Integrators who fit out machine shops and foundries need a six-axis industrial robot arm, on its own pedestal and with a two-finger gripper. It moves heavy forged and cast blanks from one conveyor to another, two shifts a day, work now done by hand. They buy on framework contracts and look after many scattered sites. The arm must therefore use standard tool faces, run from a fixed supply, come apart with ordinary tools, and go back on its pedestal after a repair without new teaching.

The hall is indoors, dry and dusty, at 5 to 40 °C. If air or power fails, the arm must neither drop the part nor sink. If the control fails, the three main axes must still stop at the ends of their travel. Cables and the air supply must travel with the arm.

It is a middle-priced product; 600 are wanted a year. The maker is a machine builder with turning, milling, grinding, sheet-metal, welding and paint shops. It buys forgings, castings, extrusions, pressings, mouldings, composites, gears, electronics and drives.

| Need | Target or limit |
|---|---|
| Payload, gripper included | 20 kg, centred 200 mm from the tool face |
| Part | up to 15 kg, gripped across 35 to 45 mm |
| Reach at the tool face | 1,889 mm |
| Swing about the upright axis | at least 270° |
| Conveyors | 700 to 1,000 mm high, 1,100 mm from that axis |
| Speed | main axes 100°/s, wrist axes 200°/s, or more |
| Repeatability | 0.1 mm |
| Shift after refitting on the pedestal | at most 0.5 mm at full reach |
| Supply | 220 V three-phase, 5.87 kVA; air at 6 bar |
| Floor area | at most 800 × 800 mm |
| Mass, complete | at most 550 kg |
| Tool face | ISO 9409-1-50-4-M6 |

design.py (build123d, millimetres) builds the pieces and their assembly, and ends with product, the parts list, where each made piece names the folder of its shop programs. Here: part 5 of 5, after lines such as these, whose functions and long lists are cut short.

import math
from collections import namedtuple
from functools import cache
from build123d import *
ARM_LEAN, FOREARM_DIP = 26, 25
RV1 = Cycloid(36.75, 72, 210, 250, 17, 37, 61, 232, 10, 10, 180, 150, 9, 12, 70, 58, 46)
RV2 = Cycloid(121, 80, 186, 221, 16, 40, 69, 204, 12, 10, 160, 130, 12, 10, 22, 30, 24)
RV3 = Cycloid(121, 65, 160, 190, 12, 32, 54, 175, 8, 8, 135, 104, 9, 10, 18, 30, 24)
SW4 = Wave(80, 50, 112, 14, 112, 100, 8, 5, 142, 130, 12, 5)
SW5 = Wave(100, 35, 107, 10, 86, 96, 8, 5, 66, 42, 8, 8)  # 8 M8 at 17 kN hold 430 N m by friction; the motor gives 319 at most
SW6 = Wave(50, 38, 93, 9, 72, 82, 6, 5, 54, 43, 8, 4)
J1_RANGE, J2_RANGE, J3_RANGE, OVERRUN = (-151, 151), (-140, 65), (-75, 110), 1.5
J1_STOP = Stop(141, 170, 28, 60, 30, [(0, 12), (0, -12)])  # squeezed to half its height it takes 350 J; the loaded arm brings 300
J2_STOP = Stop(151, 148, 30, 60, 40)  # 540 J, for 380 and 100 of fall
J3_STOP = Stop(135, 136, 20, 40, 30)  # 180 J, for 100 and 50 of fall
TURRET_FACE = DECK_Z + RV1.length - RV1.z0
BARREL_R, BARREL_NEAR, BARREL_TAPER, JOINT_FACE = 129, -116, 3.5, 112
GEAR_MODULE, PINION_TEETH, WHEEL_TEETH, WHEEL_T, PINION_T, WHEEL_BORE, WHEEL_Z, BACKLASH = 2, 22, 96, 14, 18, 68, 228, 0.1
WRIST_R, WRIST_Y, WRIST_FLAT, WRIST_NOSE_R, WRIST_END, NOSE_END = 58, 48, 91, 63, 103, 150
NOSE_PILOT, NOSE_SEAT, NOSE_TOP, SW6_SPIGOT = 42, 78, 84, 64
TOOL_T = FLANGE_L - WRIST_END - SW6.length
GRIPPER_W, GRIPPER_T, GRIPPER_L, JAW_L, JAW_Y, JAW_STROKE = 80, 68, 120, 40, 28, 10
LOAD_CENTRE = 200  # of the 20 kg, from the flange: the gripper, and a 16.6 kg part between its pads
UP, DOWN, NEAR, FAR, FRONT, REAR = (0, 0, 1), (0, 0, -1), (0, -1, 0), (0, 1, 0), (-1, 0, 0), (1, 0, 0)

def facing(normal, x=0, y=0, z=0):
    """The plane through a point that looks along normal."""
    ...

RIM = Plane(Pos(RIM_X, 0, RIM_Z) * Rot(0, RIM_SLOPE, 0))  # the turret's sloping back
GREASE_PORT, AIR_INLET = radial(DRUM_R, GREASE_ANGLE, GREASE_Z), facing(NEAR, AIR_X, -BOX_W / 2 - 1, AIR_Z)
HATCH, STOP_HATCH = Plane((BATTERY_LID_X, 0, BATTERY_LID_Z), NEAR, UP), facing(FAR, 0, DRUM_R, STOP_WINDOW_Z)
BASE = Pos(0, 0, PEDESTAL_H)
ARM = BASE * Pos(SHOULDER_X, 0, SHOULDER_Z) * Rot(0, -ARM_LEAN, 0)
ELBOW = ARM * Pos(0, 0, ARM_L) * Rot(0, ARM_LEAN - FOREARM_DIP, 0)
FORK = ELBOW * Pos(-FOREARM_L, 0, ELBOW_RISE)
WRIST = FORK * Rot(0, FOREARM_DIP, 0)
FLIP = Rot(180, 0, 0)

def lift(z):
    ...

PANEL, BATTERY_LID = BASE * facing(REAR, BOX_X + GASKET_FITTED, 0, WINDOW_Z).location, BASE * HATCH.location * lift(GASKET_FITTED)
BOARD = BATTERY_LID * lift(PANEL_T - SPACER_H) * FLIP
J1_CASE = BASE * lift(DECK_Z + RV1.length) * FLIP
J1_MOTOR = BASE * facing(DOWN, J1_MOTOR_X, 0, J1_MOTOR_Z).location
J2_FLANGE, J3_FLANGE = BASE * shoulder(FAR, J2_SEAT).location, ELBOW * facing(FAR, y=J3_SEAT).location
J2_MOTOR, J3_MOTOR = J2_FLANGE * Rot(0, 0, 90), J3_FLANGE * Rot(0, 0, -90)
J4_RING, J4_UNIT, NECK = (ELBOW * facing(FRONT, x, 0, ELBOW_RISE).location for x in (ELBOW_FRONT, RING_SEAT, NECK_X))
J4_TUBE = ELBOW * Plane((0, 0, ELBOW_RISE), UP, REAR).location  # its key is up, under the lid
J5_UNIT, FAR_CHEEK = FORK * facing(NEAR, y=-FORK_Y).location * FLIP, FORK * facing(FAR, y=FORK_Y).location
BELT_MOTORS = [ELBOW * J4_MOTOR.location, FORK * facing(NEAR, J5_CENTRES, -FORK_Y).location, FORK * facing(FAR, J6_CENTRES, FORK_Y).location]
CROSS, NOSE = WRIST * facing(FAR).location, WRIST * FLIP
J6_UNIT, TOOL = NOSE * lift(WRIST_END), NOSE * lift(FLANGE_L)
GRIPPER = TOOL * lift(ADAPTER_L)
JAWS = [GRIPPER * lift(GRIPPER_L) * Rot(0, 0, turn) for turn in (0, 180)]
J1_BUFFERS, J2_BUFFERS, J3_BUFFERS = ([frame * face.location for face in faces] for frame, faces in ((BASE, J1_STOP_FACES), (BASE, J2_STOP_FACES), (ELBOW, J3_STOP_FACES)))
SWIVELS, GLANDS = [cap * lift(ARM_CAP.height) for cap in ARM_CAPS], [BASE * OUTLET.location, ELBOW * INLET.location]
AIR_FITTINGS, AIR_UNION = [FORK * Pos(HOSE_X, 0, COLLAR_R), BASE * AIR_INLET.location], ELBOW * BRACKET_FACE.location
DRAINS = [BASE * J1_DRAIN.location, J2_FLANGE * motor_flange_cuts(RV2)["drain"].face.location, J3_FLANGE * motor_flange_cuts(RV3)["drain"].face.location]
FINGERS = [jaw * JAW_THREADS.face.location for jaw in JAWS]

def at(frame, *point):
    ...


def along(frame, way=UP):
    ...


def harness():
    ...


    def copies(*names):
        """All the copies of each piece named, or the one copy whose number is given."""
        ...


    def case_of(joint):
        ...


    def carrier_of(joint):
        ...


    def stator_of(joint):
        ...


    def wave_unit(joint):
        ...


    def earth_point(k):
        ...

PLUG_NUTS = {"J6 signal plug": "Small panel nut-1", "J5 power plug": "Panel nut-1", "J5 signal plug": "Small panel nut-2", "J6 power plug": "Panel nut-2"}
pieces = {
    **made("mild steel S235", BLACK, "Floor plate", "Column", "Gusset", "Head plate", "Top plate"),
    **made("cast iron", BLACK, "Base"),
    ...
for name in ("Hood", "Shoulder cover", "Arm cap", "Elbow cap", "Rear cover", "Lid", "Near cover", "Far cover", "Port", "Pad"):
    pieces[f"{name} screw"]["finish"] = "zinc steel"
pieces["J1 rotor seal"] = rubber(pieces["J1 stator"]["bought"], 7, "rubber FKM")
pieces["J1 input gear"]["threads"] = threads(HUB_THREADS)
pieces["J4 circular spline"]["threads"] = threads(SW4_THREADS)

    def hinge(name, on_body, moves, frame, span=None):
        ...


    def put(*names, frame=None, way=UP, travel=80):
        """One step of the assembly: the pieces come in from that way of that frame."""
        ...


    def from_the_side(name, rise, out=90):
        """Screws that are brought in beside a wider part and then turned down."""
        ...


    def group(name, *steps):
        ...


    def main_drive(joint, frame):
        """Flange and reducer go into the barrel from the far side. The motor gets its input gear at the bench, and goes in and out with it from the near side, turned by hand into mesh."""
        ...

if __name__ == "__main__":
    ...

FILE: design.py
    def buffers(name, stop, first_screw, places):
        count = len(stop.screws)
        return [put(*names, frame=place, travel=45) for k, place in enumerate(places) for names in ([f"{name}-{k + 1}"], [f"Buffer screw-{first_screw + count * k + n}" for n in range(count)])]

    def belt_motor(k):
        joint, frame = f"J{k + 3}", BELT_MOTORS[k - 1]
        return [
            group(
                f"{joint} motor", put(*stator_of(joint), f"Wrist rotor-{k}"), put(f"Motor plate-{k}", frame=frame), put(f"{joint} motor screw", frame=frame, way=DOWN, travel=130),
                put(f"Motor pulley-{k}", frame=frame), put(f"Key set screw-{k}", frame=frame, way=REAR),
            ),
            put(f"@{joint} motor", frame=frame, travel=230),
            put(f"{joint} plate screw", frame=frame, travel=120),
        ]

    def tensioner(k):
        joint, frame = f"J{k + 4}", BELT_MOTORS[k]
        return [
            group(f"{joint} tensioner", put(f"Tension screw-{k}"), put(f"Lock nut-{k}", frame=frame, way=REAR), put(f"Tension block-{k}", frame=frame, way=REAR)),
            put(f"@{joint} tensioner", frame=frame),
            put(f"{joint} block screw", frame=frame),
        ]

    def cartridge(name, k, frame, *first):
        """One bearing is pressed on the bare shaft by its inner ring, then into the cartridge by its outer ring. The other goes in by both rings at once, with shaft and cartridge on a stepped anvil."""
        rings = lambda n: (f"Shaft bearing inner-{n}", f"Shaft bearing outer-{n}")
        return [
            group(f"{name} spindle", put(f"{name} shaft"), put(*rings(2 * k), frame=frame, way=DOWN)),
            group(
                name, put(f"{name} cartridge"), *first, put(f"@{name} spindle", frame=frame, travel=100), put(*rings(2 * k - 1), frame=frame, way=DOWN),
                put(f"Shaft seal-{k}", frame=frame), put(f"Mitre gear-{k}", frame=frame, way=DOWN), put(f"Mitre pin-{k}", f"{name} key", frame=frame, way=REAR),
            ),
            put(f"@{name}", frame=frame, travel=120),
            put(f"{name} cartridge screw", frame=frame),
        ]

    def cover(name, screw, frame):
        return [put(name, frame=frame, travel=160), put(screw, frame=frame, travel=160)]

    def arm_cap(k):
        name, frame = f"J{k + 1} cap", SWIVELS[k - 1]
        return [group(name, put(f"Arm cap-{k}"), put(f"Swivel body-{k}", f"Swivel socket-{k}", frame=frame), put(f"Swivel nut-{k}", frame=frame, way=DOWN)), put(f"@{name}", frame=frame, travel=160)]

    def finger(k):
        name, frame = f"finger {k}", FINGERS[k - 1]
        screws = lambda kind: put(f"{kind} screw-{2 * k - 1}", f"{kind} screw-{2 * k}", frame=frame)
        return [group(name, put(f"Finger-{k}"), put(f"Pad plate-{k}", f"Grip pad-{k}", frame=frame, way=DOWN), screws("Pad")), put(f"@{name}", frame=frame), screws("Finger")]

    def drive(joint, by, rated, peak, speed, **more):
        return {"joint": joint, "by": by, "rated": rated, "peak": peak, "speed": speed, "brake": True, **more}

    product = {
        "name": "Six-axis industrial robot arm, 20 kg, on a pedestal",
        "yearly": 600,
        "pieces": pieces,
        # Cranks and discs ride with their carrier, and the bearings inside bought units and the belts with one link
        "bodies": {
            "base": copies("Base", *carrier_of("J1")),
            "turret": copies(
                "Turret", *case_of("J1"), *stator_of("J1"), *case_of("J2"), *stator_of("J2"), "Gear bearing outer", "Sleeve seal", "J1 rotor seal", "Pilot O ring", "J2 motor flange", "Input seal-1", "Hood", "Shoulder cover",
                "Cable gland-1", "Gland insert-1", "Gland screw-1", "Gland screw-2", "Drain plug-1", "Drain plug-2", "Bundle tie", "Prop label-1",
                "J2 conduit", "Swivel socket-1", "Buffer", "J2 buffer", *copies("Buffer screw")[:6], "J1 case bolt", "J1 motor screw", "J2 motor screw", "J2 case bolt", "Hood screw", "Shoulder cover screw",
            ),
            "upper arm": copies(
                "Upper arm", *carrier_of("J2"), *carrier_of("J3"), "Arm saddle", "Arm cap", "Swivel body", "Swivel nut", *earth_point(2), *earth_point(3),
                "J2 carrier bolt", "J3 carrier bolt", "Grease plug", "Arm saddle screw", "Arm cap screw",
            ),
            "elbow": copies(
                "Elbow housing", *case_of("J3"), *stator_of("J3"), *stator_of("J4"), "J3 motor flange", "Input seal-2", "Elbow cap", "Rear cover", "Elbow lid", "J3 buffer", "Buffer screw-7", "Buffer screw-8",
                "Cable gland-2", "Gland insert-2", "Gland screw-3", "Gland screw-4", "Drain plug-3", "J3 conduit", "Swivel socket-2", "Link dowel-1", "Lead tie", "Prop label-2", *earth_point(4),
                "Plug bracket", "Bracket spacer", "Bracket screw", "Bracket saddle", "Bracket saddle screw", *PLUG_NUTS, *PLUG_NUTS.values(), "Air union", "Union nut",
                "J4 ring", "J4 circular spline", "Tube bearing outer", "Motor plate-1", "J4 belt", "J3 motor screw", "J3 case bolt", "Elbow cap screw", "Rear cover screw", "Lid screw",
                "J4 ring screw", "J4 spline screw", "J4 motor screw", "J4 plate screw",
            ),
            "forearm": copies(
                "Neck", "Fork", "J4 flexspline", "J4 crossed roller bearing", "Guard tube", "Guard bearing inner", *stator_of("J5"), *stator_of("J6"), "Motor plate-2", "Motor plate-3", "J5 belt", "J6 belt",
                "Tension block", "Tension screw", "Lock nut", "Air fitting-1", "Cable tie", "Oval cover", "J5 circular spline", "J5 crossed roller bearing", "Cheek bearing outer", "Neck screw", "Collar screw",
                "J5 motor screw", "J6 motor screw", "J5 plate screw", "J6 plate screw", "J5 block screw", "J6 block screw", "J5 spline screw", "Near cover screw", "Far cover screw", "Link dowel-2",
            ),
            "wrist": copies(
                "Wrist body", "J5 flexspline", "Cheek bearing inner", "Cross cartridge", "Nose cartridge", *[f"Shaft bearing outer-{k}" for k in (1, 2, 3, 4)], "J6 circular spline",
                "J6 crossed roller bearing", "Nose ring", "Flange seal", "Pressure ring", "J5 output screw", "Cross cartridge screw", "Nose cartridge screw", "J6 spline screw", "Nose ring screw",
                "Shaft seal-1", "Shaft seal-2", "Wrist plug", "Link dowel-3",
            ),
            "flange": copies("Tool flange", "J6 flexspline", "Tool pin", "Gripper adapter", "Gripper body", "Flange screw", "Adapter screw", "Gripper screw", "Port screw"),
            "near finger": copies("Gripper jaw-1", "Finger-1", "Pad plate-1", "Grip pad-1", "Pad screw-1", "Pad screw-2", "Finger screw-1", "Finger screw-2"),
            "far finger": copies("Gripper jaw-2", "Finger-2", "Pad plate-2", "Grip pad-2", "Pad screw-3", "Pad screw-4", "Finger screw-3", "Finger screw-4"),
            "J1 input": copies("J1 input gear", "Centre gear", "Centre gear screw", "Gear bearing inner"),
            "J1 rotor": copies("J1 rotor", "Pinion", "Pinion washer", "Pinion screw"),
            "J2 rotor": copies("J2 rotor", "J2 input gear", "J2 input screw"),
            "J3 rotor": copies("J3 rotor", "J3 input gear", "J3 input screw"),
            "J4 input": copies("J4 wave generator", "Drive tube", "Tube bearing inner", "Guard bearing outer", "J4 pulley", "Tube key", "Tube set screw", "J4 set screw"),
            "J5 input": copies("J5 wave generator", "J5 pulley", "Key set screw-5"),
            "J6 input": copies("Nose shaft", "J6 wave generator", "J6 input washer", "J6 input screw", "Nose key", "Mitre gear-2", "Mitre pin-2", "Shaft bearing inner-3", "Shaft bearing inner-4"),
            "J6 cross shaft": copies("Cross shaft", "Motor pulley-4", "Key set screw-4", "Cross key", "Mitre gear-1", "Mitre pin-1", "Shaft bearing inner-1", "Shaft bearing inner-2"),
            **{f"J{k + 3} rotor": copies(f"Wrist rotor-{k}", f"Motor pulley-{k}", f"Key set screw-{k}") for k in (1, 2, 3)},
        },
        "joins": [
            # The pedestal has MIG fillet welds. The top plate is bedded on it in filled epoxy, which sets before the bolts are tightened.
            *[["Column-1", other, "weld"] for other in copies("Floor plate", "Head plate", "Gusset")],
            *[[gusset, other, "weld"] for gusset in copies("Gusset") for other in copies("Floor plate", "Head plate")],
            *[[dowel, "Top plate-1", "press"] for dowel in copies("Foot dowel")],
            *[[standoff, "Battery lid-1", "press"] for standoff in copies("Standoff")],  # self-clinching: their heads sink into the lid
            *[[f"J{k + 1} conduit-1", f"{end}-{k}", "clamp"] for k in (1, 2) for end in ("Cable gland", "Swivel socket")],
            *[[f"Grip pad-{k}", f"Pad plate-{k}", "glue"] for k in (1, 2)],  # the pad's maker bonds the rubber as it is vulcanised
            ["Guard bearing outer-1", "Drive tube-1", "glue"],  # the thin ring slides in against its shoulder, with primer and retaining compound
            *[[f"Prop label-{k - 1}", f"J{k} brake-1", "glue"] for k in (2, 3)],
            *[[f"Shaft bearing {side}-{k + 1}", f"{name} {seat}-1", "press"] for k, name in enumerate(("Cross", "Cross", "Nose", "Nose")) for side, seat in (("inner", "shaft"), ("outer", "cartridge"))],
            *[[*copies(*pair), "press"] for pair in (
                ("Gear bearing inner", "J1 input gear"), ("Shaft seal-1", "Cross cartridge"), ("Shaft seal-2", "Nose cartridge"), ("Link dowel-1", "Elbow housing"), ("Link dowel-2", "Fork"), ("Link dowel-3", "Wrist body"),
                ("Sleeve seal", "Turret"), ("Input seal-1", "J2 motor flange"), ("Input seal-2", "J3 motor flange"), ("Flange seal", "Nose ring"), ("Tube bearing outer", "Elbow housing"),
                ("Tube bearing inner", "Drive tube"), ("Cheek bearing inner", "Cross cartridge"), ("Mitre pin-1", "Cross shaft"), ("Mitre pin-2", "Nose shaft"),
                ("Guard tube", "Neck"),
            )],
        ],
        "joints": [
            hinge("J1", "base", "turret", BASE * lift(TURRET_FACE), list(J1_RANGE)),
            hinge("J2", "turret", "upper arm", ARM * facing(FAR, y=JOINT_FACE).location, [end + ARM_LEAN for end in J2_RANGE]),
            hinge("J3", "upper arm", "elbow", ELBOW * facing(FAR, y=JOINT_FACE).location, [end - ARM_LEAN + FOREARM_DIP for end in J3_RANGE]),
            hinge("J4", "elbow", "forearm", NECK, [-180, 180]),
            hinge("J5", "forearm", "wrist", CROSS, [-115 + 90 - FOREARM_DIP, 115 + 90 - FOREARM_DIP]),
            hinge("J6", "wrist", "flange", TOOL * lift(-TOOL_T), [-360, 360]),
            *[{"name": name, "type": "slide", "on": "flange", "moves": name, "at": jaw.position, "axis": along(jaw, FAR), "range": [0, JAW_STROKE]} for name, jaw in zip(("near finger", "far finger"), JAWS)],
            *[hinge(name, body, name, frame) for name, body, frame in (
                ("J1 input", "turret", J1_CASE), ("J1 rotor", "turret", J1_MOTOR), ("J2 rotor", "turret", J2_MOTOR), ("J3 rotor", "elbow", J3_MOTOR),
                ("J4 input", "elbow", J4_TUBE), ("J4 rotor", "elbow", BELT_MOTORS[0]), ("J5 input", "forearm", J5_UNIT * FLIP), ("J5 rotor", "forearm", BELT_MOTORS[1]),
                ("J6 input", "wrist", NOSE * lift(NOSE_SEAT)), ("J6 cross shaft", "wrist", CROSS * lift(WRIST_Y)), ("J6 rotor", "forearm", BELT_MOTORS[2]),
            )],
        ],
        "couples": [
            {"follows": "J1 input", "drive": "J1", "ratio": RV1.ratio, "between": ["J1 input gear-1", "J1 carrier-1"], "unit": True},
            {"follows": "J1 rotor", "drive": "J1 input", "ratio": -WHEEL_TEETH / PINION_TEETH, "between": ["Pinion-1", "Centre gear-1"]},
            {"follows": "J2 rotor", "drive": "J2", "ratio": RV2.ratio, "between": ["J2 input gear-1", "J2 carrier-1"], "unit": True},
            {"follows": "J3 rotor", "drive": "J3", "ratio": -RV3.ratio, "between": ["J3 input gear-1", "J3 carrier-1"], "unit": True},
            {"follows": "J4 input", "drive": "J4", "ratio": SW4.ratio, "between": ["J4 wave generator-1", "J4 flexspline-1"], "unit": True},
            {"follows": "J4 rotor", "drive": "J4 input", "between": ["Motor pulley-1", "J4 pulley-1"], "belt": "J4 belt-1"},
            {"follows": "J5 input", "drive": "J5", "ratio": SW5.ratio, "between": ["J5 wave generator-1", "J5 flexspline-1"], "unit": True},
            {"follows": "J5 rotor", "drive": "J5 input", "between": ["Motor pulley-2", "J5 pulley-1"], "belt": "J5 belt-1"},
            {"follows": "J6 input", "drive": "J6", "ratio": -SW6.ratio, "between": ["J6 wave generator-1", "J6 flexspline-1"], "unit": True},
            {"follows": "J6 cross shaft", "drive": "J6 input", "ratio": -1, "between": ["Mitre gear-1", "Mitre gear-2"]},
            # The J6 motor also turns once with each turn of J5
            {"follows": "J6 rotor", "drive": "J6 cross shaft", "between": ["Motor pulley-3", "Motor pulley-4"], "belt": "J6 belt-1"},
        ],
        "drives": [
            drive("J1", ["J1 stator-1", "J1 rotor-1"], 980, 2450, 110),
            drive("J2", ["J2 stator-1", "J2 rotor-1"], 1225, 3000, 140),
            drive("J3", ["J3 stator-1", "J3 rotor-1"], 412, 1029, 134),
            drive("J4", ["Wrist stator-1", "Wrist rotor-1"], 95, 284, 273),  # the motor's 1.27 and 3.8 N m through 107 to 1, at 70 %; the reducer bears 118 and 304
            drive("J5", ["Wrist stator-2", "Wrist rotor-2"], 87, 204, 240),  # the reducer's ratings; the motor gives 107 and 319 N m through 120 to 1
            drive("J6", ["Wrist stator-3", "Wrist rotor-3"], 33, 73, 375, **{"with": "J5"}),
            drive("near finger", ["Gripper body-1", "Gripper jaw-1"], 500, 500, 100, brake=False),
            drive("far finger", ["Gripper body-1", "Gripper jaw-2"], 500, 500, 100, brake=False),
        ],
        "tools": [{"on": "Tool flange-1", "at": at(TOOL, 0, 0, LOAD_CENTRE), "payload_kg": 20}],
        # Supplies, all from the cabinet, which holds the mains breaker, the 24 V fuses and the drives with their overload trips:
        #   motor power  six servo drives, three phases of 220 V; rated / at the joint's peak 10 / 22 A (J1), 16 / 35 A (J2), 5 / 12 A (J3), 2.8 / 8.5 A (J4 to J6); 5.87 kVA from the mains
        #                screened cables with thin-wall cores, for a twist of 360 degrees a metre each way: 1.5 mm2 (J1), 2.5 mm2 (J2), 0.75 mm2 (J3 to J6), each with a brake pair of 0.34 mm2
        #                the power connector has 18 phases, those of J1 and J2 on two contacts each, and 12 brake cores: 36 of its 40 contacts
        #   brakes       24 V DC from the brake relay board, 0.9 A each for J1 to J3 and 0.3 A for J4 to J6; without it the springs hold
        #   encoders     5 V, 0.1 A each, from their drives; 3.6 V, 0.2 mA in all, from the battery board while the cabinet is off; 24 cores and 6 screens in a connector of their own
        #   air          6 bar, from a valve at the cabinet, through the fittings on base and fork; it opens the gripper, and without it the spring holds the part
        #   earth        from the connector to a screw of its own on base and upper arm, and on to the elbow; turret and forearm each through the earth cores of two motors
        # Each motor has a power cable (U, V, W, earth, brake + and -) to the plug on its brake, and an encoder cable (5 V, 0 V, data pair, battery pair, screen).
        # The four of J5 and J6 each have a plug on the bracket in the elbow, where they part for a change of the J4 belt; no plug fits another's socket.
        # The battery board's two leads join the six battery pairs at the connector. The stop buttons on cabinet and pendant open two monitored channels, which cut the drives and the brake supply.
        "cables": harness(),
        "order": [
            put("Floor plate"),
            put("Column", frame=BASE),
            put("Gusset", frame=BASE, travel=800),
            put("Head plate", frame=BASE),
            put("Top plate", frame=BASE),
            *from_the_side("Head bolt", 40, 200),
            put("Foot dowel", frame=BASE),
            group(
                "J1 reducer", put(*case_of("J1"), *carrier_of("J1"), "J1 input gear"), put("Centre gear", frame=BASE), put("Centre gear screw", frame=BASE),
                put("Gear bearing inner", "Gear bearing outer", frame=BASE), group("turret", put("Turret"), put("Sleeve seal", frame=J1_CASE), *buffers("Buffer", J1_STOP, 1, J1_BUFFERS), *buffers("J2 buffer", J2_STOP, 5, J2_BUFFERS)),
                put("@turret", frame=BASE), put("J1 case bolt", frame=J1_CASE),
            ),
            group(
                "base", put("Base"), put("Sleeve O ring", frame=BASE), put("Cable sleeve", frame=BASE), put("@J1 reducer", frame=BASE, travel=160),
                put("J1 carrier bolt", "Base saddle", "Earth lug-1", frame=J1_CASE, travel=180), put("Base saddle screw", "Toothed washer-1", frame=J1_CASE, travel=120),
                put("Earth screw-1", frame=J1_CASE, travel=120),
                put("Grease nipple", frame=GREASE_PORT.location), put("Drain plug-1", frame=DRAINS[0]), put("Air fitting-2", frame=AIR_FITTINGS[1]),
            ),
            put("@base", frame=BASE),
            *from_the_side("Foot bolt", 55),
            group("J1 motor", put(*stator_of("J1"), "J1 rotor", "J1 rotor seal"), put("Pinion", frame=J1_MOTOR), put("Pinion washer", frame=J1_MOTOR), put("Pinion screw", frame=J1_MOTOR)),
            put("Pilot O ring", frame=BASE, travel=300),
            put("@J1 motor", frame=BASE, travel=300),
            put("J1 motor screw", frame=BASE, travel=250),
            *main_drive("J2", J2_FLANGE),
            put("Cable gland-1", "Gland insert-1", frame=J2_FLANGE),
            put("Gland screw-1", "Gland screw-2", frame=J2_FLANGE),
            put("Upper arm", frame=J2_FLANGE, travel=160),

            put("J2 carrier bolt", frame=J2_FLANGE),
            group(
                "elbow", put("Elbow housing"), *main_drive("J3", J3_FLANGE), *buffers("J3 buffer", J3_STOP, 7, J3_BUFFERS), put("Cable gland-2", "Gland insert-2", frame=J3_FLANGE),
                put("Gland screw-3", "Gland screw-4", frame=J3_FLANGE), put("Link dowel-1", frame=J4_UNIT), *[put(copy, frame=J4_TUBE, travel=120) for copy in earth_point(4)],
                {"put": ["Lead tie-1"], "path": [along(ELBOW, NEAR) * 30, along(ELBOW, REAR) * 120]},
                group(
                    "J4 reducer", put("J4 ring"), put(*wave_unit("J4"), frame=J4_UNIT), put("J4 spline screw", frame=J4_TUBE), put("Drive tube", frame=J4_TUBE),
                    put("Tube set screw-1", frame=J4_TUBE, way=REAR), put("Tube set screw-2", frame=J4_TUBE, way=FAR),
                ),
                put("@J4 reducer", frame=J4_UNIT, travel=230), put("J4 ring screw", frame=J4_UNIT), put("Tube bearing inner", "Tube bearing outer", frame=J4_TUBE, travel=120),
                put("Tube key", frame=ELBOW, travel=120), put("J4 pulley", frame=J4_TUBE, travel=120), put("J4 set screw", frame=ELBOW, travel=120),
                # The J4 motor is plugged in behind the housing, and its leads are tied once it is in. A spring scale through the lid's opening pulls it up to tension the belt.
                *belt_motor(1),
                {"put": ["J4 belt-1"], "in_place": "wound"},
            ),
            put("@elbow", frame=J3_FLANGE, way=DOWN, travel=120),
            put("J3 carrier bolt", "Grease plug", "Arm saddle", "Earth lug-2", "Earth lug-3", frame=J3_FLANGE),
            put("Arm saddle screw", "Toothed washer-2", "Toothed washer-3", frame=J3_FLANGE),
            put("Earth screw-2", "Earth screw-3", frame=J3_FLANGE),
            group("neck", put("Neck"), put("Guard tube", frame=J4_TUBE), {"put": ["Cable tie-1"], "path": [along(NECK, FRONT) * 10, along(NECK) * 110]}),
            put("@neck", frame=NECK, travel=260),
            put("Neck screw", frame=NECK),
            put("Guard bearing inner", "Guard bearing outer", frame=J4_TUBE, travel=120),
            group(
                "wrist", put("Fork"), group("wrist body", put("Wrist body"), put("Wrist plug-1", frame=WRIST, way=FRONT), put("Wrist plug-2", frame=WRIST, way=REAR)),
                put("@wrist body", frame=FORK, way=FRONT, travel=180), put(*wave_unit("J5"), frame=CROSS, way=DOWN), put("J5 spline screw", frame=CROSS, way=DOWN),
                put("Pressure ring", frame=CROSS, travel=130), put("J5 output screw", frame=CROSS, travel=130), put("Link dowel-2", frame=FORK, way=REAR), put("Link dowel-3", frame=NOSE),
                *cartridge("Nose", 2, NOSE), *cartridge("Cross", 1, CROSS, put("Cheek bearing inner", "Cheek bearing outer", frame=CROSS, way=DOWN)),
                put("J6 wave generator", frame=NOSE), put("J6 input washer", frame=NOSE), put("J6 input screw", frame=NOSE),
                put("J6 circular spline", "J6 flexspline", "J6 crossed roller bearing", frame=NOSE), put("J6 spline screw", frame=NOSE),
                put("Tool flange", frame=NOSE),
                put("Flange screw", "Nose ring", frame=NOSE), put("Nose ring screw", "Flange seal", frame=NOSE),
                put("J5 pulley", frame=CROSS, way=DOWN), put("Key set screw-5", frame=FORK, way=REAR, travel=40),
                put("Motor pulley-4", frame=CROSS), put("Key set screw-4", frame=CROSS, way=REAR, travel=40),
                *belt_motor(2), *belt_motor(3), *tensioner(1), *tensioner(2),
                {"put": ["J5 belt-1", "J6 belt-1"], "in_place": "wound"},
                put("Air fitting-1", frame=FORK),
            ),
            put("@wrist", frame=NECK),
            *from_the_side("Collar screw", 30, 60),
            group(
                "bracket", put("Plug bracket"), put("Air union", frame=AIR_UNION, way=DOWN), put("Union nut", frame=AIR_UNION),
                *[step for plug, nut in PLUG_NUTS.items() for step in (put(plug, frame=AIR_UNION, way=DOWN), put(nut, frame=AIR_UNION))],
                put("Bracket saddle", frame=AIR_UNION), put("Bracket saddle screw", frame=AIR_UNION),
            ),
            put("Bracket spacer", frame=J4_TUBE, travel=120),
            *cover("@bracket", "Bracket screw", J4_TUBE),
            {"put": ["Bundle tie-1"], "path": [[0, -35, 0], [12, 0, 0], [0, 0, 260]]},
            group("panel", put("Connector plate"), put("Connector", "Encoder connector", frame=PANEL), put("Connector screw", frame=PANEL)),
            put("Panel gasket", frame=PANEL),
            *cover("@panel", "Panel screw", PANEL),
            group("battery", put("Battery lid"), put("Standoff", frame=BATTERY_LID), put("Battery board", frame=BOARD), put("Lead clip", frame=BOARD), put("Board screw", frame=BOARD)),
            *[{"put": [name], "path": [[0, 0, 36], [120, 0, 0]]} for name in ("Lid gasket-1", "@battery")],
            put("Battery lid screw", frame=BATTERY_LID),
            *cover("Stop cover", "Stop cover screw", STOP_HATCH.location),
            *cover("Hood", "Hood screw", RIM.location),
            *cover("Shoulder cover", "Shoulder cover screw", J2_FLANGE * FLIP),
            *arm_cap(1),
            *arm_cap(2),
            put("Arm cap screw", frame=J2_FLANGE, travel=160),
            put("J2 conduit", "J3 conduit", frame=J2_FLANGE, travel=160),
            *cover("Elbow cap", "Elbow cap screw", J3_FLANGE * FLIP),
            *cover("Rear cover", "Rear cover screw", J4_TUBE),
            *cover("Elbow lid", "Lid screw", ELBOW),
            # Hood, shoulder cover, arm caps, elbow cap, rear cover, elbow lid, oval covers and the wrist's fixed faces go on with liquid gasket, which is not drawn
            *cover("Oval cover-1", "Near cover screw", CROSS * FLIP),
            *cover("Oval cover-2", "Far cover screw", CROSS),
            put("Tool pin", frame=TOOL),  # a dab of grease keeps it in its hole until the adapter is on
            *cover("Gripper adapter", "Adapter screw", TOOL),
            put("Gripper body", "Gripper jaw", frame=TOOL),
            put("Gripper screw", frame=TOOL, travel=180),
            put("Port screw", frame=GRIPPER, way=FAR),
            *finger(1),
            *finger(2),
        ],
        "show": [
            {"move": {"J2": -18, "J3": -8, "J5": 26}, "seconds": 0.9},
            {"move": {"near finger": JAW_STROKE, "far finger": JAW_STROKE}, "seconds": 0.3},
            {"move": {"J1": -50, "J2": 22, "J3": 8, "J4": 70, "J5": 20, "J6": 90}, "seconds": 1.3},
            {"move": {"J1": -120, "J2": -18, "J3": -8, "J4": 0, "J5": 26, "J6": 180}, "seconds": 1.5},
            {"move": {"near finger": 0, "far finger": 0}, "seconds": 0.3},
            {"move": {"J1": -70, "J2": 15, "J3": 10, "J4": -40, "J5": -10, "J6": 90}, "seconds": 1},
            {"move": {"J1": 0, "J2": 0, "J3": 0, "J4": 0, "J5": 0, "J6": 0}, "seconds": 1.2},
        ],
        "carries": [{"on": ["Tool flange-1"], "newtons": 196}],
        "stands": False,
        "mounted": ["Floor plate-1"],
        "spec": {"grams": 474000, "volts": 220, "watts": 5870, "mates": [["Tool flange-1", "PCD 50"]]},
    }
